**Hand-over after the customer visit: six-axis arm on a floor track**

The customer is a small integrator. It builds handling cells to order, each for a single end customer, and wants a heavy six-axis arm that travels on a straight floor track. The arm moves castings and machined frames between machines, in any attitude. They expect to sell 20 a year. Their fitters install it and look after it on site.

What it has to do:

- Carry 1,200 kg, gripper included. The load's centre of mass lies up to 500 mm ahead of the tool face and 250 mm off its axis.
- Reach at least 3.3 m from the arm's upright turning axis to the wrist centre, and hold the load there for as long as the process needs. The cells run two shifts.
- Travel at least 5 m along the track, at 0.8 m/s or more with the full load.
- Swing through at least 300° about the upright axis, at 40°/s or more.
- Return to a taught position within ±0.5 mm.

What it has to fit:

- A strip of ordinary, uneven concrete floor, 9.5 m long and 2.4 m wide.
- A hall crane of 10 t. No single lift on site may exceed that, and the arm must come off its track in one lift for overhaul.
- A 400 V three-phase supply, with 8 kW drawn on average. The control cabinet stands beside the track and is a separate order.
- Their grippers, which use the ISO 9409-1 face with a 250 mm bolt circle: ten M16 threads and a 160 H7 pilot. Each gripper needs one 10 mm air line and one 8-pin M12 signal line, available on the arm.

The halls are indoors, at 5 to 40 °C, with grinding dust, chips and oil mist. The machine must suit a cell built to ISO 10218.

## Design

**1. What the load asks of each axis**

The load weighs 1,200 × 9.81 = 11.8 kN. Its centre lies up to √(950² + 250²) = 982 mm from the wrist centre, because the tool face stands 450 mm ahead of it.

- J5, and J4 with the wrist bent: 11.8 × 0.98 = 11.6 kN m, or about 12.3 with the tilting parts.
- J6: 11.8 × 0.25 = 2.9 kN m.
- J3, about the elbow: 11.8 × (1.62 + 0.98) = 31 kN m, or about 48 with forearm and wrist.
- Track: load, arm and carriage come to about 12.3 t.

The arm's masses are estimates until the first one is weighed.

**2. A parallel linkage keeps the elbow light**

The lower arm is 1,700 mm long. The wrist centre lies 1,590 mm ahead of the elbow and 320 mm above it. With the linkage limited to 52°, the wrist reaches 3.73 m from the J1 axis.

A plain serial arm would carry J3's reducer and two servos, about 680 kg, at the elbow. J2 would then bear 50 kN m from the load and 11 from that drive, and about 100 with forearm and wrist. That is too much for a 66 kN m reducer, even with a balancer.

So J3's drive sits at the shoulder. A 520 mm crank and a rear link hold the forearm's slope, and J2 feels only the weights that it lifts. The load, elbow, forearm and wrist give 2,800 × 9.81 × 1.7 = 47 kN m. Lower arm and rear link add about 13, and I allow 66 in all.

The price is the link's pull. At 52° its lever shrinks to 520 × cos 52° = 320 mm, so it pulls with 48 / 0.32 = 150 kN. Tapered roller bearings carry it at the pins. A spherical roller bearing hands it from crank to lower arm and aligns itself as the turret's cheeks give.

**3. Springs, not more iron, hold the arm out**

Two 65 N m servos through 600:1 at 85% give 66 kN m, which leaves no reserve for holding. A spring balancer behind the shoulder pulls 75 kN on a 278 mm lever with the lower arm level, which is 21 kN m. The motors then hold 45.

A counterweight at 1 m would need 2.1 t. In place of the 0.5 t balancer it takes the 8.6 t arm to 10.2 t, over the crane's limit. A small counterweight on the crank, 320 kg of steel plate at 1.13 m, takes about 3.5 kN m off J3, which I count as reserve.

**4. Drives, axis by axis**

| Axis | Needs | Has, continuous | Speed |
|---|---|---|---|
| Track | 12.3 kN for 1 m/s² | 15.8 kN | 1 m/s |
| J1 | acceleration only | 22 kN m, 55 peak | 45°/s |
| J2 | 45 kN m | 66 kN m | 30°/s |
| J3 | 48 kN m | 66 kN m | 30°/s |
| J4, J5 | 12.3 kN m | 15 kN m | 50°/s |
| J6 | 2.9 kN m | 5 kN m | 70°/s |

Stretched out, the arm has about 46,000 kg m² about J1. Peak torque brings it to 40°/s in 0.6 s. All six arm axes use bought cycloidal reducers with their own preloaded main bearings. J5's tilting housing also runs on a ball bearing on its far side.

**5. Wrist motors behind the elbow**

Servos for J5 and J6 in the wrist would add 146 kg at 1.6 m, and their cables would have to follow J4 through ±360°. The three wrist servos therefore sit behind the elbow and drive through concentric shafts. J5 is geared down 3:1 at its motor, which keeps the wrist's gears at 1,000 rpm or less.

**6. A track that holds down as well as up**

The outstretched arm tries to tip the carriage. A roller box can lift with an estimated 64 kN at rest and 136 kN in an emergency stop. Each of the four boxes has two 130 mm rollers on a ground flat rail and four eccentric rollers under it. Only the boxes on the chain's side guide sideways, so the other rail may stray.

Recirculating ball guides would be lower. They need straighter seats over 8.4 m, and grinding dust ends their life. Here felt wipers run ahead of the rollers, and each lower roller is set by its own collar.

Each beam is two box sections. Their touching walls, 12 and 20 mm, stand under the rail.

One rack drive would give 7.9 kN and leave tooth play in the position. Two drives at opposite corners double the force, and the controller can bias them against each other.

**7. Stopping 12 tonnes**

A switch trips 5 mm past the travel, and two hydraulic buffers are met at 30 mm. They take ½ × 12,300 × 1² = 6.2 kJ, plus 36 kN × 0.1 m = 3.6 kJ from motors still pushing. Together they are rated at 12 kJ. The servos' 3,000 rpm would give 1.18 m/s and 12.1 kJ, so the controller needs a safety-rated limit at 1 m/s. How the buffers share with the arm out sideways is still to be worked out. Polyurethane buffers end J2 and J3. A pin stops J1, and is replaced if it bends.

**8. Cables through the middle**

An energy chain feeds a connector panel under the deck. The arm's harness plugs in there and rises on the J1 axis between two ties 1.2 m apart. A swing of 165° twists it by 138° a metre, and its thickest cables bear 144. That margin is thin, and the cable maker must confirm it. Air and signal sockets for the gripper are in the elbow housing.

**Making it, at 20 a year**

- *Large arm parts and roller boxes:* sand-cast ductile iron. Hollow shapes need cores, and dies would never pay back.
- *Bed:* S355 beams with S235 ties and feet, sawn or laser-cut and welded. Rail and rack seats come in twelve short lengths, each milled to suit its place, which takes up 4 mm of bow. They are ground after welding.
- *Deck:* 49 mm S235 plate, ground on both faces.
- *Rails:* 42CrMo4, 179 × 44 mm, hardened and ground, with M20 screws at most 160 mm apart.
- *Arm and pinion gears:* hobbed in tempered 42CrMo4, then nitrided, so no quench distorts the teeth.
- *Elbow, link and balancer pins:* turned 42CrMo4.
- *Guards, hood and brackets:* laser-cut S235, bent where needed.
- *Bought:* servos with brakes and absolute encoders, reducers, bearings, bevel gears, chain, buffers and lubricator.

**Assembly and service**

1. Level the floor plates on grout, set the welded bed on them, and trim it with the foot screws.
2. Fit racks and rails. Run on the deck with its roller boxes, then add drives, chain, stops and end plates, and lay the main harness.
3. Bolt down the base with sixteen M24, then fit the J1 reducer, turret and J1 servo.
4. Lower in the lower arm with crank and link. Push the shoulder reducers in from outside.
5. Fit balancer and counterweight, then the elbow housing. Lay the arm's harness up to it, then add forearm and wrist as one unit, and the wrist servos.
6. Plug in the wrist servos, close the covers, grease, and zero the axes.

For overhaul, the arm's harness is unplugged under the deck, untied there and at the hole's edge, and lifts out with the arm through the deck's 400 mm hole. Hatches in the outer guards reach the outboard eccentric rollers.

**Check against the brief**

- 1,200 kg at the stated offset: drive torques met, as tabled. The castings and the reducers' main bearings need a load test.
- Reach: met, 3.73 m.
- Holding without limit: met for torque, 45 of 66 kN m on J2, 48 of 66 on J3 and 12.3 of 15 on J4 and J5. Motor heating is to be tested.
- Travel and speed: met, 5.7 m and 1 m/s.
- Swing: met, 330° at 45°/s.
- ±0.5 mm: to be tested.
- Floor strip: met, about 8.5 × 2.15 m. Grout and foot screws take up the uneven floor. The anchors' pull on the concrete isn't worked out yet.
- 10 t lift: the arm, the heaviest lift, is estimated at 8.6 t. Weight and slinging are to be tested.
- Supply: 400 V met. The 8 kW average is to be measured.
- Tool face: met, ten M16 on a 250 mm circle and a 160 H7 pilot.
- Gripper lines: met at the elbow, 10 mm air and 8-pin M12. From there to the gripper they run outside.
- 5 to 40 °C, dust and oil mist: to be tested.
- Two shifts: life isn't shown. Reducers, gears and bearings need a sum on the customer's duty cycle, which isn't in yet.
- ISO 10218: every motor has a brake, and the track and J1 to J3 have hard stops; J4 to J6 have none, and still need stops or safety-rated limits. The rest is assessed with the cabinet.

**Weak spots still open**

- The balancer's springs reach about 780 MPa with J2 fully forward and may take a set. They are pre-set and shot-peened, and their length must be checked in service. Their fatigue life between 430 and 775 MPa must be worked out before release.
- Many large casting faces have only 0.5 mm of stock, where 4 to 6 mm would be right, so some may not clean up. The patterns need that stock, and the faces a larger mill.
- Heavy sections of the roller box, balancer can, forearm bell and tilting housing may hold small voids. The foundry must plan their feeders and chills, and the first castings need ultrasonic testing.
- The whole machine is put at 18.1 t, and the heavy beams and rails may take it to about 19.6 t.

design.py (build123d, millimetres) builds the pieces and their assembly, and ends with product, the parts list, where each made piece names the folder of its shop programs. Its other words: bodies: what moves as one, the first standing still; joins: how the copies of a body hold; joints: a tree, each at 0 in the pose drawn; loops: pins that close a linkage; couples: gears, screws, belts and cables; springs: their two ends; order: each copy with the way it comes from, and how far; show: about six seconds of the product at work; stands: false if it is held, hung or bolted down; mounted: what a wall, door or bench holds; yearly: how many are made in a year; spec: the ratings, loads, sizes and flows of such a product; drives: what moves each axis; tools: tool points with their payload; harnesses: wires and cables with their ends, holds and runs, cut to length. Part 1 of 5:

FILE: design.py
"""Six-axis parallel-link arm for 1,200 kg on a twin-beam rack-and-pinion floor track."""

from collections import namedtuple
from contextlib import contextmanager
from math import acos, atan2, cos, degrees, hypot, pi, radians, sin, sqrt, tan

from build123d import *


# ---- Axes. In the arm's frames +X is forward, +Y left and +Z up.
SHOULDER_X, SHOULDER_Z = 500, 1300
LOWER_ARM = 1700
FOREARM_RISE, FOREARM = 320, 1590
FLANGE_X = 450
CRANK_ARM = 520
J1_POSE, J2_POSE, J3_POSE = 11, -15, -1
TRAVEL = (-1200, 4500)

# ---- Track. x = 0 lies under J1.
TRACK_START, TRACK_HALF, TRACK_TOP, END_PLATE = -2350, 790, 480, 20
RACK_MODULE, RACK_TEETH, RACK_SIDE, RACK_COUNT, TRACK_PINION_TEETH = 5, 133, 50, 4, 24
RACK_PITCH = pi * RACK_MODULE
RACK_LENGTH = RACK_TEETH * RACK_PITCH
BED_START, BED_LENGTH = TRACK_START + END_PLATE, RACK_COUNT * RACK_LENGTH
BED_END = BED_START + BED_LENGTH
BEAM_IN, RAIL_Y, BEAM_OUT, BEAM_H, BEAM_TOP = 230, 600, 780, 200, 250
BEAM_WALL, EDGE_WALL = 12, 20  # each beam is two box sections, whose meeting walls stand under the rail
BEAM_W, EDGE_W = RAIL_Y - BEAM_IN, BEAM_OUT - RAIL_Y
BEAM_Y, EDGE_Y, SECTION, THIRD = BEAM_IN + BEAM_W / 2, RAIL_Y + EDGE_W / 2, BED_LENGTH / 2, BED_LENGTH / 3
FOOT_PITCH, FOOT_COUNT, FOOT_W, FOOT_D, FOOT_H, FOOT_BOLT = 500, 17, 185, 130, 185, 70
FOOT_XS = [TRACK_START + 200 + FOOT_PITCH * k for k in range(FOOT_COUNT)]
FLOOR_PLATE = (320, 230, 30)
TIE, TIE_Z = (120, 60, 6), 100
GUARD_LAP, INNER_GUARD_TOP = 25, 465
RAIL_W, RAIL_H, RAIL_STOCK = 179, 44, 0.5  # hardened, straightened, and ground all round
RISER_W, RISER_H, RACK_SEAT_H, SEAT_COUNT = 80, 95.5, 40.5, 12
SEAT_LENGTH = BED_LENGTH / SEAT_COUNT
RAIL_TOP, RACK_Z = BEAM_TOP + RISER_H + RAIL_H, BEAM_TOP + RACK_SEAT_H
DRIVE_X, DRIVE_Y, SHELF_TOP, GEARBOX_H = 990, 440, 420, 280
RACK_Y = DRIVE_Y - RACK_MODULE * TRACK_PINION_TEETH / 2
TRAY_START, TRAY_LENGTH, TRAY_W, TRAY_H, TRAY_Z = -1300, 2900, 300, 90, 190
TRAY_BRACKET_XS = [-520 + 1000 * k for k in range(6)]
MAT, MAT_PITCH = (2030, 280, 6), 290
CHAIN_Y, CHAIN_W, CHAIN_H, CHAIN_R, CHAIN_PITCH = -985, 270, 80, 250, 90
CHAIN_FIXED_X, CHAIN_MOVING_X, CHAIN_LOOP_X, CHAIN_Z = -650, -1010, 1330, 239  # the loop lies where the full travel needs it
BUFFER_D, BUFFER_L, BUFFER_Y, BUFFER_Z = 80, 240, 733, 410
TRIP, BUFFER_GAP, BUFFER_STROKE = 5, 30, 100  # past the end of travel the switch trips, and then the buffers are met

# ---- Carriage
DECK_L, DECK_W, DECK_T, DECK_TOP, DECK_STOCK = 1640, 1460, 49, 750, 0.5  # ground on both faces
DECK_UNDER = DECK_TOP - DECK_T
BOX_X, BOX_HALF, BOX_H = 450, 160, DECK_UNDER - RAIL_TOP
ROLLER_D, ROLLER_W, AXLE_D, FOLLOWER_D, COLLAR_D, ROLLER_PLAY = 130, 65, 50, 80, 35, 0.05
LUBRICATOR_AT = (1040, 720)
DRIVE_W, GROMMET_D, BED_EARTH, DECK_EARTH = 210, 124, (-900, CHAIN_Y + 110), (-120, -350)
SWITCH_X, SWITCH_Y, SWITCH_ZS = 480, 164, (315, 375, 435)  # 5 mm from the flags and 30 from the guard

# ---- Arm, outside
BASE_HALF, BASE_CORNER, BASE_FOOT, BASE_D, BASE_H = 600, 160, 40, 1080, 290
TURRET_Z, TURRET_D, TURRET_LIP, CHEEK_IN, CHEEK_OUT, CHEEK_D, TURRET_WALL = 300, 1090, 780, 440, 560, 860, 36
DOME_D, DOME_TOP = 690, 425
ARM_WALL, HUB_D, PRONG_D, DISC_D = 25, 420, 516, 496
LEFT_PRONG, RIGHT_PRONG = (270, 360), (-410, -500)
BARREL_D, LEVER_HALF, GEAR_CASE_D, GEAR_CASE_X = 430, 245, 540, (25, 230)
LINK_Y, LINK_BOW, EYE_HALF, EYE_D = -40, (50, -170), 70, 200
CRANK_Y = (-340, -120)
BELL_X, BELL_D, J4_FACE = FOREARM - 700, 650, FOREARM - 600
HOOD_X, HOOD_HALF, HOOD_TOP, HOOD_SLOPE, HOOD_BOTTOM = (-332, 215), 320, 750, 160, 170
NECK_D, NECK_BORE, NECK_END, ADAPTER_T = 160, 120, -340, 90
FORK_HALF, LOBE_D, LOBE_Y, TILT_HALF, TILT_D, NOSE_D, TOOL_D = 143, 460, 290, 140, 350, 370, 400
GEAR_ARM_HALF, GEAR_FLOOR, GEAR_ARM_Y = 125, 178, 272
TRUNNION_ARM, TRUNNION_DROP, BALANCER_Y, CAN_D, CAN_BORE, CAN_X = 790, 80, 300, 410, 366, (-620, 325)

# ---- Arm, inside
LIGHT_PRESS, PRESS, FIRM_PRESS, SLIP = 0.012, 0.02, 0.05, 0.04  # bearing seats, from small to large; pilots
LIGHT_SHRINK, SHRINK, HEAVY_SHRINK = 0.03, 0.06, 0.09  # hubs that go on at 200 C with 0.03 of play or more: to 35 mm, to 60 mm and over
J1_SHELF, OUTPUT_Y, CHEEK_SEAT, MOTOR_PLATE_T, MOTOR_PLATE_RIM, CASE_FLANGE = 210, 385, 520, 104, 44, 20
# Each reducer's output centres its link on a spigot and clocks it by a diamond dowel, whose lands bear only across the line to the spigot
J1_PILOT, SHOULDER_PILOT, J4_PILOT, J5_PILOT, J6_PILOT, SPIGOT_H = 630, 180, 200, 100, 70, 8
DOWEL_D, DOWEL_L, DOWEL_LAND, DOWEL_WAIST, DOWEL_PLAY = 16, 40, 3, 11, 0.03
J1_DOWEL, SHOULDER_DOWEL, J4_DOWEL, J5_DOWEL, J6_DOWEL = 380, 150, 150, 75, 92
MODULE, PINION_TEETH, J1_TEETH, SHOULDER_TEETH, FOREARM_TEETH = 3, 24, 120, 60, 96
WRIST_MODULE, WRIST_TEETH, LARGE_BEVEL, SMALL_BEVEL, SMALL_BEVEL_MODULE = 4, 45, 40, 24, 3.5
BACKLASH, PINION_W, WHEEL_W, SPUR_W = 0.2, 40, 35, 30
J1_CENTRES, SHOULDER_CENTRES, FOREARM_CENTRES = (MODULE * (z + PINION_TEETH) / 2 for z in (J1_TEETH, SHOULDER_TEETH, FOREARM_TEETH))
IDLER_X = -WRIST_MODULE * WRIST_TEETH
APEX_X = 2 * IDLER_X
OUTER_SPUR_Y, INNER_SPUR_Y, BEVEL_SEAT, CARTRIDGE_Y = 202, 236, 68, (97, 190)
BEVEL_FRONT, BEVEL_PIN, CROSS_PIN_D, PIN_HUB_D, WASHER_T, COLLAR_W = 30, 55, 8, 56, 4, 18
WRIST_MOTOR_TURN = 50
J4_WHEEL_X, J6_WHEEL_X, J6_FACE, J6_SHELF, J5_SHELF, J5_FACE = 126, 70, 378, 270, 180, 105
J4_TUBE, J6_TUBE, J5_SHAFT = (J4_WHEEL_X, BELL_X - 10), (90, FOREARM + APEX_X - BEVEL_SEAT), (-200, FOREARM + APEX_X - BEVEL_FRONT)
SHAFT_D, TUBE_D, OUTER_TUBE_D, MOTOR_SHAFT_D, MOTOR_SHAFT_L, INPUT_D, SLEEVE_D = 30, 60, 88, 35, 79, 55, 190
ROD_D, EYE_REACH, SPRING_FRONT, ROD_LENGTH, CAN_BOSS, ROD_THREAD = 60, 130, 290, 955, 218, 30
ROD_PIN_ARM, ROD_PIN_LAG = 280, 20  # the pin lags the lower arm by this angle, so the springs are slackest near the middle of J2's range
# Hard stops lie just past the controller's ranges; FOLD_STOPS limit the sum of J2 and J3
J2_STOPS, J3_STOP, FOLD_STOPS = (-61.5, 101.5), 36.5, (-41.5, 53.5)
# At 30 degrees a second J2 carries 4.4 kJ and J3 4.0; a stop has one large buffer or several small ones, which give 40% of their height
Pad = namedtuple("Pad", "piece d height rating grams")
SMALL_PAD, LARGE_PAD = Pad("Shoulder buffer", 100, 100, "2 kJ, 120 kN", 1200), Pad("Large buffer", 140, 125, "4.9 kJ, 235 kN", 2900)
J1_STOP_R, J1_STOP_WAY, J1_STOP_D, J1_STOP_Z = 605, -45, 80, (85, 235, 360)  # the pin's foot, the mouth of its socket, its top

Servo = namedtuple("Servo", "side pilot circle length")
LARGE_SERVO, MEDIUM_SERVO, TRACK_SERVO = Servo(220, 180, 265, 400), Servo(180, 114.3, 200, 340), Servo(180, 114.3, 200, 320)
SOCKET_BACK, SOCKET_OUT, ENCODER_SOCKET = 110, 28, (44, 14)
MOTOR_SOCKET_D = MOTOR_SHAFT_D + PRESS + SLIP  # keyed bores that a motor is pushed into

Key = namedtuple("Key", "width height depth length")  # DIN 6885 A; the thin-walled tubes take smaller keys than solid shafts would
KEYS = {SHAFT_D: Key(8, 7, 4, 25), MOTOR_SHAFT_D: Key(10, 8, 5, 36), INPUT_D: Key(16, 10, 6, 32), TUBE_D: Key(12, 8, 5, 25),
        OUTER_TUBE_D: Key(12, 8, 5, 25), SLEEVE_D: Key(16, 10, 6, 32)}

Bearing = namedtuple("Bearing", "kind bore outside width grams")
ELBOW_BEARING = Bearing("taper roller bearing 32032", 160, 240, 51, 7800)
LINK_BEARING = Bearing("taper roller bearing 32020", 100, 150, 32, 1900)
TILT_BEARING = Bearing("sealed ball bearing 6226", 130, 230, 40, 5800)
HUB_BEARING = Bearing("sealed spherical roller bearing 23036", 180, 280, 74, 17000)
J4_BEARING = Bearing("sealed ball bearing 6022", 110, 170, 28, 1950)
J6_BEARING = Bearing("sealed ball bearing 6016", 80, 125, 22, 850)
CROSS_BEARING = Bearing("sealed ball bearing 6012 C3", 60, 95, 18, 420)  # these two are pressed on both rings, so they take the wider clearance
IDLER_BEARING = Bearing("double row ball bearing 3206 C3", 30, 62, 23.8, 290)
SEAL_W, LEAD_IN, RUNOUT_DEPTH = 13, 0.6, 3
EDGE_BREAK, HAND_HOLE = 0.4, 60  # cut edges that a hand meets are broken, and so are holes wide enough to reach into

CUT, COMMON = Mode.SUBTRACT, Mode.INTERSECT
COARSE = {3: 0.5, 5: 0.8, 6: 1, 8: 1.25, 10: 1.5, 12: 1.75, 16: 2, 20: 2.5, 24: 3}
FINE = 1.5
WAYS = {"+X": ((1, 0, 0), (0, -1, 0)), "-X": ((-1, 0, 0), (0, 1, 0)), "+Y": ((0, 1, 0), (1, 0, 0)),
        "-Y": ((0, -1, 0), (-1, 0, 0)), "+Z": ((0, 0, 1), (1, 0, 0)), "-Z": ((0, 0, -1), (1, 0, 0))}

Holes = namedtuple("Holes", "plane spots d depth kind")  # kind: tap, fine (tapped x 1.5), drill, ream or sunk (for an ISO 10642 screw of d)
# A seat is a machined bore below a plane; with depth 0, a machined round face. Ahead of a shoulder, a cast groove as wide as runout lets the boring tool out.
Seat = namedtuple("Seat", "plane d depth runout wide", defaults=(0, False))
Fold = namedtuple("Fold", "t r legs angles")  # bent sheet: legs are measured on the underside, from corner to corner


# ======== Features ========

def facing(way, x=0, y=0, z=0):
    """The plane through a point that looks along an axis. On upright planes, y points down."""
    return Plane((x, y, z), x_dir=WAYS[way][1], z_dir=WAYS[way][0])


def polar(r, angle, x=0, y=0):
    return x + r * cos(radians(angle)), y + r * sin(radians(angle))


def circle_of(count, d, start=None, x=0, y=0):
    start = 180 / count if start is None else start
    return [polar(d / 2, start + 360 * k / count, x, y) for k in range(count)]


def grid(xs, ys):
    return [(x, y) for x in xs for y in ys]


def oblong(x0, x1, y0, y1, r=0):
    return [(x0, y0, r), (x1, y0, r), (x1, y1, r), (x0, y1, r)]


def octagon(x0, x1, y0, y1, cut, r=0):
    return [(x0 + cut, y0, r), (x1 - cut, y0, r), (x1, y0 + cut, r), (x1, y1 - cut, r), (x1 - cut, y1, r), (x0 + cut, y1, r), (x0, y1 - cut, r), (x0, y0 + cut, r)]


def inset(corners, wall):
    """An anticlockwise outline moved inward by a wall."""
    moved = []
    for before, here, after in zip(corners[-1:] + corners[:-1], corners, corners[1:] + corners[:1]):
        a, b = (Vector(p[1] - q[1], q[0] - p[0]).normalized() for p, q in ((before, here), (here, after)))
        shift = (a + b) * (wall / (1 + a.dot(b)))
        moved.append((here[0] + shift.X, here[1] + shift.Y, max(sum(here[2:]) - wall, 8)))
    return moved


def outline(corners, broken=0):
    """A sketch through corners (x, y) or (x, y, radius); radii up to broken become chamfers."""
    points = [c[:2] for c in corners]
    clockwise = sum(p[0] * q[1] - q[0] * p[1] for p, q in zip(points, points[1:] + points[:1])) < 0
    with BuildSketch() as sketch:
        Polygon(*(points[::-1] if clockwise else points), align=None)
        for x, y, *r in corners:
            if any(r):
                corner = sketch.vertices().sort_by_distance((x, y, 0))[0]
                if r[0] > broken:
                    fillet(corner, r[0])
                else:
                    chamfer(corner, r[0] / 2)
    return sketch.sketch


def prism(plane, sketch, z0, z1, mode=Mode.ADD, edge=0):
    """Extrudes a sketch between two heights over a plane; edge breaks both rims."""
    with BuildPart() as solid:
        extrude(plane.offset(min(z0, z1)) * sketch, abs(z1 - z0), dir=plane.z_dir)
        if edge:
            ends = solid.faces().filter_by(plane)
            chamfer([e for face in ends for e in face.edges()], edge / 2)
    add(solid.part, mode=mode)


def slab(corners, z0, z1, mode=Mode.ADD, edge=0):
    prism(Plane.XY, outline(corners), z0, z1, mode, edge)


def side_slab(corners, y0, y1, mode=Mode.ADD, edge=0):
    prism(Plane.XZ, outline(corners), -y0, -y1, mode, edge)


def front_slab(corners, x0, x1, mode=Mode.ADD, edge=0):
    prism(Plane.YZ, outline(corners), x0, x1, mode, edge)


def disc(d, z0, z1, mode=Mode.ADD, edge=0, plane=Plane.XY):
    with BuildSketch() as sketch:
        Circle(d / 2)
    prism(plane, sketch.sketch, z0, z1, mode, edge)


def barrel(d, y0, y1, mode=Mode.ADD, edge=0, x=0, z=0):
    disc(d, y0, y1, mode, edge, facing("+Y", x, 0, z))


def drum(d, x0, x1, mode=Mode.ADD, edge=0, y=0, z=0):
    disc(d, x0, x1, mode, edge, facing("+X", 0, y, z))


def turned(profile, mode=Mode.ADD, plane=Plane.XY):
    """Revolves corners (radius, height) about a plane's normal."""
    revolve(plane * (Plane.XZ * outline(profile, broken=12)), Axis(plane.origin, plane.z_dir), mode=mode)


def flank(steps, lead):
    """One side of a lathe profile from (z, d, z, d, ..., z), with a lead-in on every outside corner; lead is negative in a bore."""
    radii, heights, points = [d / 2 for d in steps[1::2]], steps[::2], []
    for k, r in enumerate(radii):
        for z, other, way in ((heights[k], k - 1, 1), (heights[k + 1], k + 1, -1)):
            free = r and lead and (other not in range(len(radii)) or (r - radii[other]) / lead > 1)
            points += [(r - lead, z), (r, z + way * abs(lead))][::way] if free else [(r, z)]
    return points


def stepped(outside, inside=None, lead=0.8, mode=Mode.ADD):
    turned(flank(outside, lead) + flank(inside or (outside[0], 0, outside[-1]), -lead)[::-1], mode)


def hole_profile(d, depth, kind):
    r = d / 2
    if kind in ("tap", "fine"):
        pitch = FINE if kind == "fine" else COARSE[d]
        wall = [(r, 0), (r, -depth), (r - pitch / 2, -depth), (r - pitch / 2, -depth - 3 * pitch)]
    elif kind == "sunk":
        wall = [(1.15 * d, 0), (r + 0.75, r + 0.75 - 1.15 * d), (r + 0.75, -depth)]
    else:
        wall = [(r, 0), (r, -depth)]
    return [(0, 0), *wall, (0, wall[-1][1] - 0.6 * wall[-1][0])]


def drill(*patterns):
    holes = []
    for plane, spots, d, depth, kind in patterns:
        with BuildPart() as hole:
            turned(hole_profile(d, depth, kind))
        holes += [plane.location * Pos(*spot) * hole.solid() for spot in spots]
    if holes:
        add(holes, mode=CUT)


def pilot(plane, d, depth):
    """A shallow seat that is too wide for the boring tool, or whose floor leaves no room for its point."""
    return Seat(plane, d, depth, wide=True)


def machined(body, seats, holes):
    """A casting with its seats bored and its holes drilled."""
    with BuildPart() as part:
        add(body)
        for plane, d, depth, runout, _ in seats:
            if runout:
                disc(d + 2 * RUNOUT_DEPTH, -depth, runout - depth, CUT, plane=plane)
            if depth:
                turned([(0, 0), (d / 2 + LEAD_IN, 0), (d / 2, -LEAD_IN), (d / 2, -depth), (0, -depth)], CUT, plane)
        drill(*holes)
    return part.part


def key_slot(d, z, mode=CUT):
    """A round-ended keyseat on the +X side of a shaft, or the key that stands in it."""
    key = KEYS[d]
    with BuildSketch() as sketch:
        SlotOverall(key.length, key.width, rotation=90)
    prism(facing("+X", d / 2 - key.depth, 0, z), sketch.sketch, 0, key.height, mode)


def keyway_top(d):
    return d / 2 - KEYS[d].depth + KEYS[d].height + 0.3


def keyway(d, z0, z1):
    slab(oblong(0, keyway_top(d), -KEYS[d].width / 2, KEYS[d].width / 2), z0, z1, CUT)


def cut_teeth(module, teeth, z0, z1):
    """Cuts the gaps of 20 degree involute teeth into a blank. A tooth points along +X."""
    pitch_r = module * teeth / 2
    base, root, tip = pitch_r * cos(radians(20)), pitch_r - 1.25 * module, pitch_r + 1.1 * module
    involute = lambda r: tan(acos(base / r)) - acos(base / r)
    half_gap = lambda r: degrees((pi * module / 2 + BACKLASH) / (2 * pitch_r) + involute(max(r, base)) - involute(pitch_r))
    trochoid = lambda r: degrees((0.29 * module + BACKLASH / 2 - sqrt(r * r - root * root)) / pitch_r + acos(root / r))
    low, knee, floor = max(base, root), (3 * root + base) / 4, trochoid(root) if root < base else half_gap(root)
    with BuildSketch() as gap:
        with BuildLine():
            for side in (1, -1):
                ThreePointArc(*[polar(r, side * half_gap(r)) for r in (low, (low + tip) / 2, tip)])
                Line(polar(tip, side * half_gap(tip)), (tip + module, 0))
                if root < base:
                    ThreePointArc(polar(root, side * floor), polar(knee, side * trochoid(knee)), polar(base, side * half_gap(base)))
            Line(polar(root, floor), polar(root, -floor))
        make_face()
    with BuildSketch() as gaps:
        with PolarLocations(0, teeth, 180 / teeth):
            add(gap.sketch)
    prism(Plane.XY, gaps.sketch, z0, z1, CUT)


def meshing(teeth, toward, wheel_turn=0):
    """The turn of a motor pinion that lies in a direction from its wheel."""
    return toward + 180 + 180 / PINION_TEETH - (wheel_turn - toward) * teeth / PINION_TEETH


def k_factor(fold):
    return 0.38 if fold.r <= fold.t else 0.43


def bend_zones(fold):
    """Where each bend begins and ends in the flat, and where each leg's first corner would lie there."""
    zones, starts = [], [0]
    for leg, angle in zip(fold.legs, fold.angles):
        setback = (fold.r + fold.t * (angle > 0)) * tan(radians(abs(angle) / 2))
        begin = starts[-1] + leg - setback
        zones.append((begin, begin + radians(abs(angle)) * (fold.r + k_factor(fold) * fold.t)))
        starts.append(zones[-1][1] - setback)
    return zones, starts


def unrolled(fold, leg=-1, along=None):
    """The place in the flat of a point on a leg; the flat's whole length if none is named."""
    return bend_zones(fold)[1][leg] + (fold.legs[leg] if along is None else along)


def blank(corners, *holes):
    """A flat with round holes, each (d, spots)."""
    with BuildSketch() as sketch:
        add(outline(corners))
        for d, spots in holes:
            with Locations(*spots):
                Circle(d / 2, mode=CUT)
    return sketch.sketch


def round_blank(d, *holes):
    with BuildSketch() as sketch:
        Circle(d / 2)
        add(blank(oblong(-d, d, -d, d), *holes), mode=COMMON)
    return sketch.sketch


def rims(face):
    return [wire for wire in face.wires() if wire.length > pi * HAND_HOLE]


def plate(flat, t, *holes, dressed=False):
    """A dressed plate has both rims of its outline and its windows broken."""
    with BuildPart() as part:
        extrude(flat, t, dir=(0, 0, 1))
        if dressed:
            chamfer([edge for face in part.faces().filter_by(Plane.XY) for wire in rims(face) for edge in wire.edges()], EDGE_BREAK)
        drill(*holes)
    return part.part


def folded(flat, fold, *holes, dressed=False):
    """A flat bent along lines parallel to Y. The first leg stays where it is."""
    sheet, place, start = plate(flat, fold.t, dressed=dressed), Location(), -1
    with BuildPart() as part:
        for (begin, end), angle in zip(bend_zones(fold)[0] + [(unrolled(fold) + 1, 0)], [*fold.angles, 0]):
            leg = sheet & Solid.make_box(begin - start, 8000, fold.t, Plane((start, -4000, 0)))
            add(place * leg)
            if angle:
                hinge = Axis((begin, 0, fold.t + fold.r if angle > 0 else -fold.r), (0, -1 if angle > 0 else 1, 0))
                revolve(place * leg.faces().sort_by(Axis.X)[-1], hinge.located(place), abs(angle))
                place, start = place * Pos(hinge.position) * Rot(0, -angle, 0) * Pos(-end, 0, -hinge.position.Z), end
        drill(*holes)
    return part.part


def servo_spots(servo, x=0, y=0, turn=0):
    return circle_of(4, servo.circle, 45 + turn, x, y)


def dowel_hole(plane, x):
    return Holes(plane, [(x, 0)], DOWEL_D, 22, "ream")


def witness(plane):
    """One of two marks that stand side by side when an axis is at zero."""
    return Holes(plane, [(0, 0)], 6, 3, "drill")


def pad_seat(pad, frame, first, second, distance, y):
    """Where a buffer stands, to meet a link squarely: at a distance along the edge between two corners of its anticlockwise side."""
    run = Vector(second[0] - first[0], 0, second[1] - first[1]).normalized()
    inward = Vector(-run.Z, 0, run.X)
    return Plane(frame * Plane(Vector(first[0], y, first[1]) + run * distance - inward * pad.height, x_dir=(0, 1, 0), z_dir=inward).location)


def pad_boss(pad, seat):
    turned([(0, 0), (pad.d / 2, 0), (pad.d / 2, -22), (18, -52), (0, -52)], plane=seat)


def pad_holes(*seats):
    return [Holes(seat, [(0, 0)], 16, 28, "tap") for seat in seats]


def groove(size):
    """A ring groove: (the diameter that it is cut in, its floor's, from, to)."""
    turned(oblong(size[0] / 2 + (size[0] - size[1]) / 4, size[1] / 2, *size[2:]), CUT)


def lathe_piece(profile, *holes, grooved=None):
    with BuildPart() as part:
        stepped(*profile)
        if grooved:
            groove(grooved)
        drill(*holes)
    return part.part


# ======== Track ========
# Beams and rails come in halves; the shop's saw takes 6 m
# The bed doesn't fit the mill, so its seats come in short lengths. It is stress-relieved, straightened and surveyed; each length is milled underneath
# to suit its place, which takes up 4 mm of bow either way, and stitch-welded on; then the bed is pulled level on its feet and the seats are ground
# Rails and racks are set in their clearance holes; a gauge rack laid across each joint sets the pitch, and the gap takes up the saw's error.
# Twelve M16 of class 12.9 hold a rack with 150 kN of friction, against the pinion's 18 kN.
# A roller box lifts its rail with 64 kN at rest and 136 kN in an emergency stop; each M20 of class 12.9 is drawn to 150 kN


def spread(count, first, last):
    return [first + (last - first) * k / (count - 1) for k in range(count)]


RACK_SCREW_BACK, RACK_SEAT_W, RACK_H, RACK_GAP = 27, 40, 49.5, 1.6
RACK_ENDS, RACK_ROOT = (RACK_GAP / 2, RACK_LENGTH - RACK_GAP / 2), -1.25 * RACK_MODULE
RISER_XS, RACK_SEAT_XS = spread(5, 30, SEAT_LENGTH - 30), spread(4, 40, SEAT_LENGTH - 40)
RAIL_SCREW_XS, RACK_SCREW_XS = ([k * SEAT_LENGTH + x for k, x in grid(range(SEAT_COUNT // count), xs)] for count, xs in ((2, RISER_XS), (RACK_COUNT, RACK_SEAT_XS)))
STOP_REACH, STOP_SCREW_XS = BOX_X + BOX_HALF + BUFFER_GAP + BUFFER_L, (-85, -35, 170)
STOP_XS = [TRAVEL[0] - STOP_REACH, TRAVEL[1] + STOP_REACH]
STOP_INSETS = [inside - s for inside in (STOP_XS[0] - BED_START, BED_END - STOP_XS[1]) for s in STOP_SCREW_XS]
EDGE_BEAM_HOLES = [Holes(facing("+Z", z=BEAM_H / 2), [(s * (SECTION / 2 - x), BUFFER_Y - EDGE_Y) for s in (1, -1) for x in STOP_INSETS], 20, 26, "tap"),
                   Holes(facing("+Y", y=EDGE_W / 2), grid((40 - SECTION / 2, SECTION / 2 - 40), (-42, 42)), 16, 24, "tap")]
RAIL_HOLES = [Holes(facing("+Z", -SECTION / 2, 0, RAIL_H / 2), grid(RAIL_SCREW_XS, [0]), 22, RAIL_H + 2, "drill")]
RACK_HOLES = [Holes(facing("+Z", z=RACK_H), grid(RACK_SCREW_XS, [-RACK_SCREW_BACK]), 18.5, RACK_SIDE + 2, "drill")]
RISER_HOLES = [Holes(facing("+Z", z=RISER_H / 2), grid(RISER_XS, [0]), 20, 44, "tap")]
RACK_SEAT_HOLES = [Holes(facing("+Z", z=RACK_SEAT_H / 2), grid(RACK_SEAT_XS, [0]), 16, 45, "tap")]


def bar(w, h, x0, x1, *holes, wall=0):
    with BuildPart() as part:
        front_slab(oblong(-w / 2, w / 2, -h / 2, h / 2, 1.25 * wall), x0, x1)
        if wall:
            front_slab(oblong(wall - w / 2, w / 2 - wall, wall - h / 2, h / 2 - wall, wall / 4), x0, x1, CUT)
        drill(*holes)
    return part.part


def make_beam():
    return bar(BEAM_W, BEAM_H, -SECTION / 2, SECTION / 2, wall=BEAM_WALL)


def make_edge_beam():
    return bar(EDGE_W, BEAM_H, -SECTION / 2, SECTION / 2, *EDGE_BEAM_HOLES, wall=EDGE_WALL)


def make_cross_tie():
    return bar(*TIE[:2], -BEAM_IN, BEAM_IN, wall=TIE[2])


def make_rail_riser():
    return bar(RISER_W, RISER_H, 0, SEAT_LENGTH, *RISER_HOLES)


def make_rack_seat():
    return bar(RACK_SEAT_W, RACK_SEAT_H, 0, SEAT_LENGTH, *RACK_SEAT_HOLES)


def make_rail():
    return bar(RAIL_W, RAIL_H, -SECTION / 2, SECTION / 2, *RAIL_HOLES)


def rack_flanks(way):
    """Every tooth's flank that looks a way along X, from its root to its tip."""
    half_gap = lambda y: RACK_PITCH / 4 + BACKLASH / 2 + y * tan(radians(20))
    return [[((k + (way > 0)) * RACK_PITCH - way * half_gap(y), y) for y in (RACK_ROOT, RACK_MODULE)] for k in range(RACK_TEETH)]


def make_rack():
    """The pitch line is the X axis, and the teeth point to +Y."""
    (first, last), back = RACK_ENDS, RACK_MODULE - RACK_SIDE
    teeth = [corner for rising, falling in zip(rack_flanks(-1), rack_flanks(1)) for corner in rising + falling[::-1]]
    return plate(outline([(first, back), (first, RACK_ROOT), *teeth, (last, RACK_ROOT), (last, back)]), RACK_H, *RACK_HOLES)


# Two screws in each foot level the bed; the gap is then packed with shims, which aren't drawn, and clamped by the M24 bolt
FOOT_FOLD, LEVELLER_SPOTS = Fold(10, 12, [FOOT_H, FOOT_W, FOOT_H], [90, 90]), grid((-55, 55), [FOOT_BOLT])
FOOT_HOLES = [Holes(facing("-X", FOOT_H - FOOT_FOLD.t, 0, FOOT_W / 2), [(y, x) for x, y in LEVELLER_SPOTS], 16, 15, "tap")]
FLOOR_PLATE_HOLES = [Holes(facing("+Z", z=FLOOR_PLATE[2]), [(0, FOOT_BOLT)], 24, 37, "tap"),
                     Holes(facing("+Z", z=FLOOR_PLATE[2]), grid((-120, 120), (60, 168)), 22, 32, "drill")]  # for M20 anchors


def foot_flat():
    length, knee = unrolled(FOOT_FOLD), FOOT_H - 30
    return blank([(0, 0), (length, 0), (length, 22, 4), (length - knee, FOOT_D), (knee, FOOT_D), (0, 22, 4)], (26, [(length / 2, FOOT_BOLT)]))


def make_foot():
    return folded(foot_flat(), FOOT_FOLD, *FOOT_HOLES)


def floor_plate_flat():
    return outline(oblong(-FLOOR_PLATE[0] / 2, FLOOR_PLATE[0] / 2, -20, FLOOR_PLATE[1] - 20, 10))


def make_floor_plate():
    return plate(floor_plate_flat(), FLOOR_PLATE[2], *FLOOR_PLATE_HOLES, dressed=True)


END_SCREW_Y, END_SCREW_RISES = 530, (-42, 42)
END_LUG_HOLES = [Holes(facing("+Z", z=END_PLATE), grid([0], END_SCREW_RISES), 16, 25, "tap")]
END_PLATE_SPOTS = grid((-END_SCREW_Y, END_SCREW_Y), [BEAM_TOP - BEAM_H / 2 + rise for rise in END_SCREW_RISES])
END_COVER_Y, END_COVER_SPOTS = (BEAM_IN + TRACK_HALF) / 2, grid([END_PLATE / 2], (-220, 0, 220))
END_PLATE_HOLES = [Holes(facing("+Y", END_COVER_Y, TRACK_TOP), [(y, -x) for x, y in END_COVER_SPOTS], 6, 14, "tap")]


def end_plate_flat():
    top = [(TRACK_HALF, TRACK_TOP), (BEAM_IN - 6, TRACK_TOP), (BEAM_IN - 6, BEAM_TOP), (6 - BEAM_IN, BEAM_TOP), (6 - BEAM_IN, TRACK_TOP),
           (125 - DRIVE_Y, TRACK_TOP), (125 - DRIVE_Y, BEAM_TOP), (-125 - DRIVE_Y, BEAM_TOP), (-125 - DRIVE_Y, TRACK_TOP), (-TRACK_HALF, TRACK_TOP)]
    return blank([(*p, 4) for p in [(-TRACK_HALF, 30), (TRACK_HALF, 30), *top]], (18, END_PLATE_SPOTS))


def make_end_plate():
    return plate(end_plate_flat(), END_PLATE, *END_PLATE_HOLES, dressed=True)


def end_cover_flat():  # only the far beam has these, since a drive runs out to the near one's end
    half = TRACK_HALF - END_COVER_Y
    return blank(oblong(0, 200, -half, half, 4), (6.6, END_COVER_SPOTS))


def make_end_cover():
    return plate(end_cover_flat(), LID_T, dressed=True)


def end_lug_flat():  # welded into the beam's mouth
    return outline(oblong(-50, 50, BEAM_WALL - BEAM_H / 2, BEAM_H / 2 - BEAM_WALL))


def make_end_lug():
    return plate(end_lug_flat(), END_PLATE, *END_LUG_HOLES)


GUARD_FOOT = BEAM_TOP - GUARD_LAP - 8
OUTER_GUARD_FOLD, INNER_GUARD_FOLD = Fold(4, 6, [TRACK_TOP - GUARD_FOOT, 65], [90]), Fold(4, 6, [INNER_GUARD_TOP - GUARD_FOOT, 90], [90])
TRAY_FOLD, CHAIN_END_L, CHAIN_END_SPOTS = Fold(3, 4, [TRAY_H, TRAY_W, TRAY_H], [90, 90]), 90, grid([-45], (-100, 100))
TRAY_HOLES = [Holes(facing("-X", TRAY_H - TRAY_FOLD.t, -TRAY_LENGTH / 2, TRAY_W / 2), [(MAT_PITCH * (k + 0.5), 0) for k in range(TRAY_LENGTH // MAT_PITCH)], 6.6, 6, "drill")]
MAT_SPOTS = [(TRAY_START + MAT_PITCH * (k + 0.5) - CHAIN_FIXED_X, 0) for k in (2, 5, 8)]
MAT_HOLES = [Holes(facing("+Z", z=MAT[2]), MAT_SPOTS, 6, 8, "sunk")]


def strip(fold, length, *holes):
    return blank(oblong(0, unrolled(fold), -length / 2, length / 2, 3), *holes)


def outer_guard_flat():
    return strip(OUTER_GUARD_FOLD, THIRD - 2)


def make_outer_guard():
    return folded(outer_guard_flat(), OUTER_GUARD_FOLD, dressed=True)


# Each roller box in turn is driven to this window, where its outboard guide rollers are set, locked and greased
WINDOW_AT, WINDOW, WINDOW_LAP = (325 - GUARD_FOOT, -1100), (70, 160), 22  # the middle in the guard's flat; half the height and half the length
WINDOW_SPOTS = grid([s * (WINDOW[0] - 15) for s in (1, -1)], [s * (WINDOW[1] + WINDOW_LAP / 2) for s in (1, -1)])
WINDOW_FACE = facing("-Z", *WINDOW_AT)
SERVICE_GUARD_HOLES = [Holes(WINDOW_FACE, WINDOW_SPOTS, 6, 8, "tap")]


def service_guard_flat():
    with BuildSketch() as sketch:
        add(outer_guard_flat())
        with Locations(WINDOW_AT):
            RectangleRounded(2 * WINDOW[0], 2 * WINDOW[1], 20, mode=CUT)
    return sketch.sketch


def make_service_guard():
    return folded(service_guard_flat(), OUTER_GUARD_FOLD, *SERVICE_GUARD_HOLES, dressed=True)


def guard_hatch_flat():
    x, y = (half + WINDOW_LAP for half in WINDOW)
    return blank(oblong(-x, x, -y, y, 10), (6.6, WINDOW_SPOTS))


def make_guard_hatch():
    return plate(guard_hatch_flat(), LID_T, dressed=True)


def inner_guard_flat():
    return strip(INNER_GUARD_FOLD, THIRD - 2)


def make_inner_guard():
    return folded(inner_guard_flat(), INNER_GUARD_FOLD, dressed=True)


def chain_tray_flat():
    spots = CHAIN_END_SPOTS + [(BED_EARTH[0] - CHAIN_FIXED_X, CHAIN_Y - BED_EARTH[1])]
    return strip(TRAY_FOLD, TRAY_LENGTH, (9, [(unrolled(TRAY_FOLD) / 2 + y, CHAIN_FIXED_X + x - TRAY_START - TRAY_LENGTH / 2) for x, y in spots]))


def make_chain_tray():
    return folded(chain_tray_flat(), TRAY_FOLD, *TRAY_HOLES, dressed=True)


def tray_bracket_flat():
    edge = TRAY_W / 2 - CHAIN_Y + 1
    return outline([(BEAM_OUT, 75), (edge + 22, 90, 4), (edge + 22, TRAY_Z + 70, 4), (edge, TRAY_Z + 70, 4), (edge, TRAY_Z), (BEAM_OUT, TRAY_Z)])


def make_tray_bracket():
    return plate(tray_bracket_flat(), BRACKET_T, dressed=True)


def glide_mat_flat():
    return outline(oblong(2, MAT[0], -MAT[1] / 2, MAT[1] / 2))


def make_glide_mat():
    return plate(glide_mat_flat(), MAT[2], *MAT_HOLES)


# The cabinet's cables plug into a panel at the tray's end, and the chain's cables into a second one under the deck
Socket = namedtuple("Socket", "piece plug thread across head nose grams sold_as")
LARGE_POWER = Socket("Large power socket", "M40 6", 40, 46, 30, 40, 260, "M40 power panel feed-through, 6 pins, 630 V 70 A")
POWER = Socket("Power socket", "M23 6", 25, 30, 22, 23, 90, "M23 power panel feed-through, 6 pins, 630 V 28 A")
TRUNK = Socket("Trunk socket", "M23 19", 25, 30, 22, 23, 85, "M23 signal panel feed-through, 19 pins, 100 V 8 A")
DATA = Socket("Data socket", "M12 8", 16, 19, 14, 12, 25, "M12 panel feed-through, 8 pins, 30 V 2 A")
SIGNAL = Socket("Signal socket", "M12 4", 16, 19, 14, 12, 25, "M12 panel feed-through, 4 pins, 250 V 4 A")
AIR = Socket("Air union", "fitting", 20, 24, 16, 18, 55, "push-in bulkhead union M20 x 1.5 for 10 mm hose")
ARM_LINES = {**dict.fromkeys(("j1", "j2 a", "j2 b", "j3 a", "j3 b", "j5"), LARGE_POWER), "j4": POWER, "j6": POWER, "encoders": TRUNK, "air": AIR, "tool": DATA}
LINES = {**ARM_LINES, "track a": POWER, "track b": POWER, "track a encoder": DATA, "track b encoder": DATA,
         **dict.fromkeys(("switch 1", "switch 2", "switch 3", "lubricator"), SIGNAL)}
PANEL_T, PANEL_TOP, BRACKET_T, LID_T, SOCKET_L, PANEL_SCREW_YS = 12, 330, 15, 3, 22, (-60, 60)
PANEL_SPOTS = dict(zip(sorted(LINES, key=lambda line: -LINES[line].thread),
                       grid(spread(5, -114, 114), [220]) + grid((0, -50, 50, -88, 88, -126, 126), [276]) + grid(spread(7, -120, 120), [316])))
ARM_PANEL_SPOTS = dict(zip(ARM_LINES, [(y, z) for z, y in grid((-45, -105, -155), (-60, 0, 60))] + grid((-30, 30), [-185])))


def socket_holes(face, spots, wall):
    return [Holes(face, [spot], LINES[line].thread, wall + 4, "fine") for line, spot in spots.items()]


PANEL_HOLES = [*socket_holes(facing("+Z", z=PANEL_T), PANEL_SPOTS, PANEL_T), Holes(facing("+Y", 0, PANEL_TOP, PANEL_T / 2), grid(PANEL_SCREW_YS, [0]), 6, 16, "tap")]
ARM_PANEL_HOLES = socket_holes(facing("+Z", z=PANEL_T), ARM_PANEL_SPOTS, PANEL_T)
INLET_COVER_SPOTS = grid((TRAY_START - PANEL_T / 2, CHAIN_FIXED_X - 45), PANEL_SCREW_YS)


def connector_panel_flat():
    return outline(oblong(-TRAY_W / 2, TRAY_W / 2, TRAY_Z, PANEL_TOP, 4))


def make_connector_panel():
    return plate(connector_panel_flat(), PANEL_T, *PANEL_HOLES, dressed=True)


def arm_panel_flat():
    return outline([(-95, 0), (-95, -210, 20), (95, -210, 20), (95, 0)])


def make_arm_panel():
    return plate(arm_panel_flat(), PANEL_T, *ARM_PANEL_HOLES)


def inlet_cover_flat():
    return blank(oblong(TRAY_START - PANEL_T - 5, CHAIN_FIXED_X - 10, -TRAY_W / 2, TRAY_W / 2, 5), (6.6, INLET_COVER_SPOTS))


def make_inlet_cover():
    return plate(inlet_cover_flat(), LID_T, dressed=True)


STOP_T, STOP_FOOT = 50, 60
STOP_HOLES = [Holes(facing("+Y", 0, STOP_FOOT, STOP_T / 2), grid(STOP_SCREW_XS, [0]), 22, STOP_FOOT + 2, "drill"),
              Holes(facing("-X", 0, BUFFER_Z - BEAM_TOP, STOP_T / 2), [(0, 0)], 16, 30, "tap")]


def stop_block_flat():
    return outline([(-110, 0), (205, 0), (205, STOP_FOOT, 5), (125, STOP_FOOT, 15), (65, 204, 10), (0, 204, 2), (0, STOP_FOOT, 15), (-110, STOP_FOOT, 5)])


def make_stop_block():
    return plate(stop_block_flat(), STOP_T, *STOP_HOLES)


FLAG_T, FLAG_L = 25, BUFFER_GAP + BUFFER_STROKE + 20


def switch_flag_flat():
    return outline(oblong(-FLAG_L / 2, FLAG_L / 2, -15, 15, 3))


def make_switch_flag():
    return plate(switch_flag_flat(), FLAG_T)


# ======== Carriage ========

BASE_BOLTS = [(sx * a, sy * b) for sx, sy in grid((1, -1), (1, -1)) for a, b in ((555, 310), (540, 410), (410, 540), (310, 555))]
BOX_SPOTS = grid((-178, 178), (-85, 85))
BOX_PLACES = grid((-BOX_X, BOX_X), (-RAIL_Y, RAIL_Y))
DRIVE_ROOT, DRIVE_SPOTS = 660, grid((30, 110), (-75, 75))
OUTRIGGER_SPOTS, LUBRICATOR_SPOTS, SWITCH_BRACKET_SPOTS = grid((-785, -700), (-690, -615)), grid((700, 780), [680]), grid((SWITCH_X - 22, SWITCH_X + 22), [SWITCH_Y - 65])
BASE_TIE = (-60, 220)  # holds the encoder cables off the edge of the deck's hole
DECK_HOLES = [Holes(facing("+Z", z=DECK_T), BASE_BOLTS, 24, 56, "tap"), Holes(facing("+Z", z=DECK_T), [BASE_TIE], 6, 14, "tap"),
              Holes(facing("-Z"), [(x + a, y + b) for x, y in BOX_PLACES for a, b in BOX_SPOTS], 20, 34, "tap"),
              Holes(facing("-Z"), [(s * (DRIVE_ROOT + x), -s * (DRIVE_Y + y)) for s in (1, -1) for x, y in DRIVE_SPOTS], 16, DECK_T + 4, "tap"),
              Holes(facing("-Z"), [(x, -y) for x, y in OUTRIGGER_SPOTS + LUBRICATOR_SPOTS + SWITCH_BRACKET_SPOTS], 12, 28, "tap"),
              Holes(facing("-Z", *DECK_EARTH), [(0, 0)], 8, 20, "tap")]


def deck_flat():
    return blank(oblong(-DECK_L / 2, DECK_L / 2, -DECK_W / 2, DECK_W / 2, 12), (400, [(0, 0)]))


def make_deck():
    return plate(deck_flat(), DECK_T, *DECK_HOLES, dressed=True)


# Each roller box has two carrying rollers, one each side of the rail's screws, and four rollers under the rail.
# The axle's screw clamps shoulder, roller, web, roller and cap together; shoulder and cap slide in the walls.
# Only the boxes on the chain's side have side rollers, so the other rail floats
BOX_WEB, BOX_WALL, BOX_SKIRT, BOX_LEDGE, BOX_FLANGE, BOX_TOP, BOX_REAR = 20, (89, 109), (92, 132), (3, 43), 30, (410, 240), -140
ROLLER_Y, SIDE_ROLLER_X, UNDER_ROLLER_XS, HEAD_ROOM = (BOX_WEB + BOX_WALL[0]) / 2, 118, (-80, 15), 27
SIDE_ROLLER_Y, UNDER_ROLLER_Z = RAIL_W / 2 + FOLLOWER_D / 2 + ROLLER_PLAY, -RAIL_H - FOLLOWER_D / 2 - ROLLER_PLAY
AXLE_SHOULDER_D, WEB_BOSS, WIPER_SPOTS = 64, ROLLER_Y - ROLLER_W / 2, grid((-55, 55), [26])
AXLE_FACES, WEB_FACES = ([facing(way, 0, s * y, ROLLER_D / 2) for way, s in (("+Y", 1), ("-Y", -1))] for y in (BOX_WALL[1], WEB_BOSS))
SKIRT_FACES = [facing(way, x, s * BOX_SKIRT[0], UNDER_ROLLER_Z) for way, s in (("-Y", 1), ("+Y", -1)) for x in UNDER_ROLLER_XS]
LEDGE_FACES = [facing("-Z", SIDE_ROLLER_X, s * SIDE_ROLLER_Y, BOX_LEDGE[0]) for s in (1, -1)]
ROLLER_BOX_SEATS = [Seat(facing("+Z", z=BOX_H), 490, 0), *[Seat(face, AXLE_SHOULDER_D, 24) for face in AXLE_FACES],
                    *[Seat(face, AXLE_SHOULDER_D, 0) for face in WEB_FACES], Seat(WEB_FACES[0], AXLE_D, 2 * WEB_BOSS + 4)]
ROLLER_BOX_HOLES = [Holes(facing("+Z", z=BOX_H), BOX_SPOTS, 22, BOX_FLANGE + 2, "drill"), *[Holes(face, [(0, 0)], COLLAR_D, 42, "ream") for face in SKIRT_FACES + LEDGE_FACES],
                    Holes(facing("+X", BOX_HALF), [(y, -z) for y, z in WIPER_SPOTS], 6, 14, "tap")]

def roller_box_body():
    """+X points to the carriage's end."""
    reach = ROLLER_D / 2 + 6
    with BuildPart() as part:
        slab(oblong(*[s * size / 2 for size, s in grid(BOX_TOP, (-1, 1))], 25), BOX_H - BOX_FLANGE, BOX_H)
        side_slab([(BOX_REAR, BOX_LEDGE[0]), (80, BOX_LEDGE[0]), (80, 130, 30), (140, 230, 30), (140, BOX_H - 10), (BOX_REAR, BOX_H - 10)], -BOX_WALL[1], BOX_WALL[1])
        side_slab([(60, 20), (BOX_HALF, 20), (BOX_HALF, 60, 20), (135, 235), (60, 235)], -70, 70)
        slab([(reach, -168, 20), (BOX_HALF, -168), (BOX_HALF, 168), (reach, 168, 20)], *BOX_LEDGE)  # meets the buffer
        for s in (1, -1):
            side_slab([(BOX_REAR, 32), (-128, -126, 35), (62, -126, 35), (reach, BOX_LEDGE[0]), (80, BOX_LEDGE[0]), (80, 32)], s * BOX_SKIRT[0], s * BOX_SKIRT[1])
            slab(oblong(-reach, reach, s * BOX_WEB, s * BOX_WALL[0]), 0, 180, CUT)
            for x0, x1 in ((BOX_REAR, -110), (45, 75)):
                front_slab([(s * 100, 25), (s * BOX_SKIRT[1], 25), (s * BOX_SKIRT[1], 40), (s * BOX_WALL[1], 80), (s * 100, 80)], x0, x1)
        side_slab([(-118, 150), (reach, 150), (115, 240), (115, BOX_H), (-118, BOX_H)], -BOX_WALL[0], BOX_WALL[0], CUT)
        slab(oblong(-BOX_HALF, BOX_HALF, -BOX_WEB - 2, BOX_WEB + 2), 0, HEAD_ROOM, CUT)
        side_slab([(95, 58, 10), (170, 58), (170, 236), (140, 236), (95, 147)], -42, 42, CUT)
        barrel(AXLE_SHOULDER_D - 2, -WEB_BOSS, WEB_BOSS, z=ROLLER_D / 2)
    return part.part


def make_roller_box():
    return machined(roller_box_body(), ROLLER_BOX_SEATS, ROLLER_BOX_HOLES)


WIPER_T = 8


def wiper_flat(lift=0):
    """An oil-soaked felt wipes and oils the rail ahead of each box; its keeper stands clear of the rail by the lift"""
    half = [(BOX_WEB, HEAD_ROOM), (BOX_WEB, lift), (BOX_WALL[0], lift), (BOX_WALL[0], BOX_LEDGE[1], 4)]
    return blank(half + [(-y, *rest) for y, *rest in half[::-1]], (6.6, WIPER_SPOTS))


def wiper_keeper_flat():
    return wiper_flat(BOX_LEDGE[0])


def make_rail_wiper():
    return plate(wiper_flat(), WIPER_T)


def make_wiper_keeper():
    return plate(wiper_keeper_flat(), LID_T)


AXLE_GRIP, AXLE_END, AXLE_CAP_T, PINION_WASHER_T = WEB_BOSS + ROLLER_W, BOX_WALL[1] - 1, 14, 6
ROLLER_AXLE, AXLE_HOLES = ((-AXLE_END, AXLE_D - SLIP, AXLE_GRIP, AXLE_SHOULDER_D - SLIP, BOX_WALL[1] + 5),), [Holes(facing("-Z", z=-AXLE_END), [(0, 0)], 16, 32, "tap")]
AXLE_CAP_TOP = BOX_WALL[1] + AXLE_CAP_T
AXLE_CAP = ((AXLE_GRIP, AXLE_SHOULDER_D - SLIP, BOX_WALL[1] + 2, AXLE_SHOULDER_D - 4, AXLE_CAP_TOP), (AXLE_GRIP, AXLE_D, BOX_WALL[1], 0, AXLE_CAP_TOP))
AXLE_CAP_HOLES = [Holes(facing("+Z", z=AXLE_CAP_TOP), [(0, 0)], 17.5, AXLE_CAP_T + 1, "drill")]


def make_roller_axle():
    return lathe_piece(ROLLER_AXLE, *AXLE_HOLES)


def make_axle_cap():
    return lathe_piece(AXLE_CAP, *AXLE_CAP_HOLES)


def pinion_washer_flat():
    return round_blank(INPUT_D + 17, (13.5, [(0, 0)]))


def make_pinion_washer():
    return plate(pinion_washer_flat(), PINION_WASHER_T)


# With its cheeks welded on, the bracket is levelled by its gearbox shelf; the deck flange is milled parallel to that, and both are ground in one holding
DRIVE_T, SHELF_T = 16.5, 19.5
DRIVE_FOLD = Fold(20, 40, [165, DECK_UNDER - DRIVE_T - SHELF_TOP + SHELF_T, 300], [-90, 90])
SHELF = facing("+Z", DRIVE_X - DRIVE_ROOT, 0, SHELF_T - DRIVE_FOLD.legs[1])
SHELF_TIP = DRIVE_FOLD.legs[0] + DRIVE_FOLD.legs[2]
DRIVE_FACES = [(-5, 190, DRIVE_T), (227, 470, SHELF.origin.Z)]  # from, to, height
GEARBOX_SPOTS, GEARBOX_PILOT, OILER_SPOT = circle_of(4, 240), 140, (118, RACK_Y - DRIVE_Y)
DRIVE_BRACKET_HOLES = [Holes(facing("+Z", z=DRIVE_T), DRIVE_SPOTS, 17.5, DRIVE_T + 2, "drill"), Holes(SHELF, GEARBOX_SPOTS + [OILER_SPOT], 12, SHELF_T + 4, "tap")]


def drive_bracket_flat():
    return strip(DRIVE_FOLD, DRIVE_W, (GEARBOX_PILOT + 3, [(unrolled(DRIVE_FOLD, 2, DRIVE_X - DRIVE_ROOT - DRIVE_FOLD.legs[0]), 0)]))


def make_drive_bracket():
    with BuildPart() as part:
        add(folded(drive_bracket_flat(), DRIVE_FOLD, dressed=True))
        for x0, x1, z in DRIVE_FACES:
            slab(oblong(x0, x1, -DRIVE_W, DRIVE_W), z, z + DRIVE_FOLD.t, CUT)
        side_slab([(SHELF_TIP + dx, SHELF.origin.Z + dz) for dx, dz in ((1, -1 - EDGE_BREAK), (1, 1), (-1 - EDGE_BREAK, 1))], -DRIVE_W, DRIVE_W, CUT)  # the ground tip is broken again
        drill(*DRIVE_BRACKET_HOLES)
    return part.part


DRIVE_CHEEK_T, CHEEK_WINDOW, GEARBOX_HALF = 12, (92, -85), 100
# Two set screws in the outer cheek push the gearbox toward the rack to set the backlash, and then back it
MESH_SPOTS = grid([DRIVE_X - DRIVE_ROOT + x for x in (-60, 60)], [SHELF.origin.Z + 10])
DRIVE_CHEEK_HOLES = [Holes(facing("+Z", z=DRIVE_CHEEK_T), MESH_SPOTS, 12, DRIVE_CHEEK_T + 4, "tap")]


def drive_cheek_flat():  # two of these box the bracket in, and carry the pinion's 18 kN up to the deck
    tip, floor = SHELF_TIP, -DRIVE_FOLD.legs[1]
    return blank([(0, 13, 3), (0, -185, 30), (120, floor, 30), (tip, floor, 3), (tip, floor + 45, 10), (195, 13, 10)], (GROMMET_D, [CHEEK_WINDOW]))


def make_drive_cheek():
    return plate(drive_cheek_flat(), DRIVE_CHEEK_T, *DRIVE_CHEEK_HOLES, dressed=True)


def chain_outrigger_flat():
    near, far, tip = CHAIN_Y - CHAIN_W / 2, CHAIN_Y + CHAIN_W / 2, CHAIN_MOVING_X - CHAIN_END_L
    return blank([(tip, near, 10), (tip + 100, near, 10), (tip + 100, CHAIN_Y + 50, 20), (-665, -740, 20), (-665, -580, 10), (-820, -580, 10), (-820, -730, 20), (tip, far, 20)],
                 (13.5, OUTRIGGER_SPOTS + [(CHAIN_MOVING_X + x, CHAIN_Y + y) for x, y in CHAIN_END_SPOTS]))


def make_chain_outrigger():
    return plate(chain_outrigger_flat(), BRACKET_T, dressed=True)


PUMP_SPOTS = [(-38, 38), (38, 38)]


def lubricator_bracket_flat():
    x, y = LUBRICATOR_AT
    return blank([(670, 640, 8), (x + 65, 640, 8), (x + 65, y + 65, 8), (x - 70, y + 65, 8), (x - 130, 720, 20), (670, 720, 8)],
                 (13.5, LUBRICATOR_SPOTS + [(x + a, y + b) for a, b in PUMP_SPOTS]), (70, [(x, y - 18)]))


def make_lubricator_bracket():
    return plate(lubricator_bracket_flat(), BRACKET_T, dressed=True)


SWITCH_FOLD = Fold(6, 8, [90, DECK_UNDER - 6 - SWITCH_ZS[0] + 30], [-90])
SWITCH_HOLES = [Holes(facing("+X", 96), [(0, DECK_UNDER - 6 - z) for z in SWITCH_ZS], 30, 10, "fine")]


def switch_bracket_flat():
    return strip(SWITCH_FOLD, 84, (13.5, [(y - SWITCH_Y + 90, x - SWITCH_X) for x, y in SWITCH_BRACKET_SPOTS]))


def make_switch_bracket():
    return folded(switch_bracket_flat(), SWITCH_FOLD, *SWITCH_HOLES)


BRIDGE_H = 55
BRIDGE_FOLD = Fold(3, 4, [24, BRIDGE_H - 3, 84, BRIDGE_H - 3, 24], [90, -90, -90, 90])


def tie_bridge_flat():  # the harness is tied to these under the deck
    return outline(oblong(0, unrolled(BRIDGE_FOLD), -20, 20))


def make_tie_bridge():
    return folded(tie_bridge_flat(), BRIDGE_FOLD)


# ======== Base and turret ========
# Most castings don't fit the shop's mill, and it has no boring mill: their bores are line-bored and ground, and their holes jig-drilled.
# Their faces and wide pilots have no more than the 0.5 mm that the wheel takes, where 4 to 6 would be right

J1_CASE_SPOTS, J1_OUTPUT_SPOTS = circle_of(16, 952), circle_of(12, 760)
BATTERY_BOX, BATTERY_FLOOR, BATTERY_BOX_TOP = oblong(-180, 180, -725, -515, 20), 115, 200
LID_SPOTS = grid((-168, 168), (-700, -600))
BOARD_AT, BOARD_SIZE, BOARD_SPOTS, STANDOFF = (60, -650), (160, 80), grid((-74, 74), (-34, 34)), 12
BATTERY_AT, BATTERY_SPOTS = (-95, -625), [(-42, 0), (42, 0)]
J1_STOP_AT, BASE_PAD = polar(J1_STOP_R, J1_STOP_WAY), facing("+Y", 0, 558, 200)
BASE_SEATS = [Seat(facing("-Z"), 1520, 0), Seat(facing("+Z", z=J1_SHELF), 1004, 0), pilot(facing("+Z", z=J1_SHELF), 900, 45),
              Seat(facing("+Z", *J1_STOP_AT, J1_STOP_Z[1]), J1_STOP_D, J1_STOP_Z[1] + 5)]
BASE_HOLES = [Holes(facing("+Z", z=BASE_FOOT), BASE_BOLTS, 26, 45, "drill"), Holes(facing("+Z", z=J1_SHELF), J1_CASE_SPOTS, 20, 46, "tap"),
              Holes(facing("+Z", z=BATTERY_BOX_TOP), LID_SPOTS, 6, 14, "tap"), Holes(facing("+Z", *BOARD_AT, BATTERY_FLOOR), BOARD_SPOTS, 3, 8, "tap"),
              Holes(facing("+Z", *BATTERY_AT, BATTERY_FLOOR), BATTERY_SPOTS, 6, 14, "tap"), witness(facing("+X", 553, 0, BASE_H - 14)),
              Holes(BASE_PAD, [(0, 0)], 16, 24, "tap"),
              *[Holes(facing(way, s * 592, 0, 100), grid((-70, 70), [0]), 16, 18, "tap") for way, s in (("+X", 1), ("-X", -1))]]


def base_body():
    with BuildPart() as part:
        slab(octagon(-BASE_HALF, BASE_HALF, -BASE_HALF, BASE_HALF, BASE_CORNER, 60), 0, BASE_FOOT, edge=5)
        turned([(0, 20), (555, 20), (555, BASE_FOOT), (BASE_D / 2, BASE_FOOT, 12), (BASE_D / 2, 250, 10), (553, 262, 5), (553, BASE_H, 4), (0, BASE_H)])
        for angle in range(45, 360, 90):  # corner ribs
            prism(Plane.XZ.rotated((0, 0, angle)), outline([(520, 20), (722, 20), (722, 62, 20), (546, 245), (520, 245)]), -16, 16)
        side_slab(oblong(-165, 165, 10, 140, 22), 480, BASE_HALF - 6)  # fork pocket
        side_slab(oblong(-95, 95, 130, 245, 12), 510, BASE_PAD.origin.Y)
        for way in (1, -1):  # lifting bosses
            side_slab([(way * 490, 20), (way * 592, 20), (way * 592, 150, 25), (way * 548, 245), (way * 490, 245)], -140, 140)
            side_slab([(way * 470, 45), (way * 564, 45, 8), (way * 564, 130, 8), (way * 470, 160)], -112, 112, CUT)
        slab(BATTERY_BOX, 0, BATTERY_BOX_TOP)
        disc(J1_STOP_D + 70, 20, J1_STOP_Z[1], edge=8, plane=facing("+Z", *J1_STOP_AT))
        turned([(0, 0), (330, 0), (330, BASE_FOOT), (505, BASE_FOOT, 12), (505, J1_SHELF - 40, 10), (440, J1_SHELF - 40), (440, J1_SHELF),
                (505, J1_SHELF), (505, BASE_H), (0, BASE_H)], CUT)
        side_slab(oblong(-135, 135, -20, 110, 10), 535, BASE_HALF + 5, CUT)
        for z0, z1 in ((0, BATTERY_FLOOR - 28), (BATTERY_FLOOR, BATTERY_BOX_TOP)):
            slab(oblong(-156, 156, -701, -548, 10), z0, z1, CUT)
        front_slab([(-560, BATTERY_FLOOR + 3), (-545, BATTERY_FLOOR + 3), (-490, 65), (-470, 65), (-470, 163), (-560, 163)], -20, 140, CUT)  # way from the battery box
    return part.part


def make_base():
    return machined(base_body(), BASE_SEATS, BASE_HOLES)


# The turret's lug meets this pin at 169 degrees either way; it takes a runaway's 13 kJ by bending, and is then renewed
J1_STOP_PIN = ((J1_STOP_Z[0], J1_STOP_D + FIRM_PRESS, J1_STOP_Z[1], J1_STOP_D + 6, J1_STOP_Z[2]),)
J1_LUG, J1_LUG_HALF = [(520, TURRET_Z + 4), (650, TURRET_Z + 4), (650, 370, 15), (520, 425)], 75


def make_j1_stop_pin():
    return lathe_piece(J1_STOP_PIN)
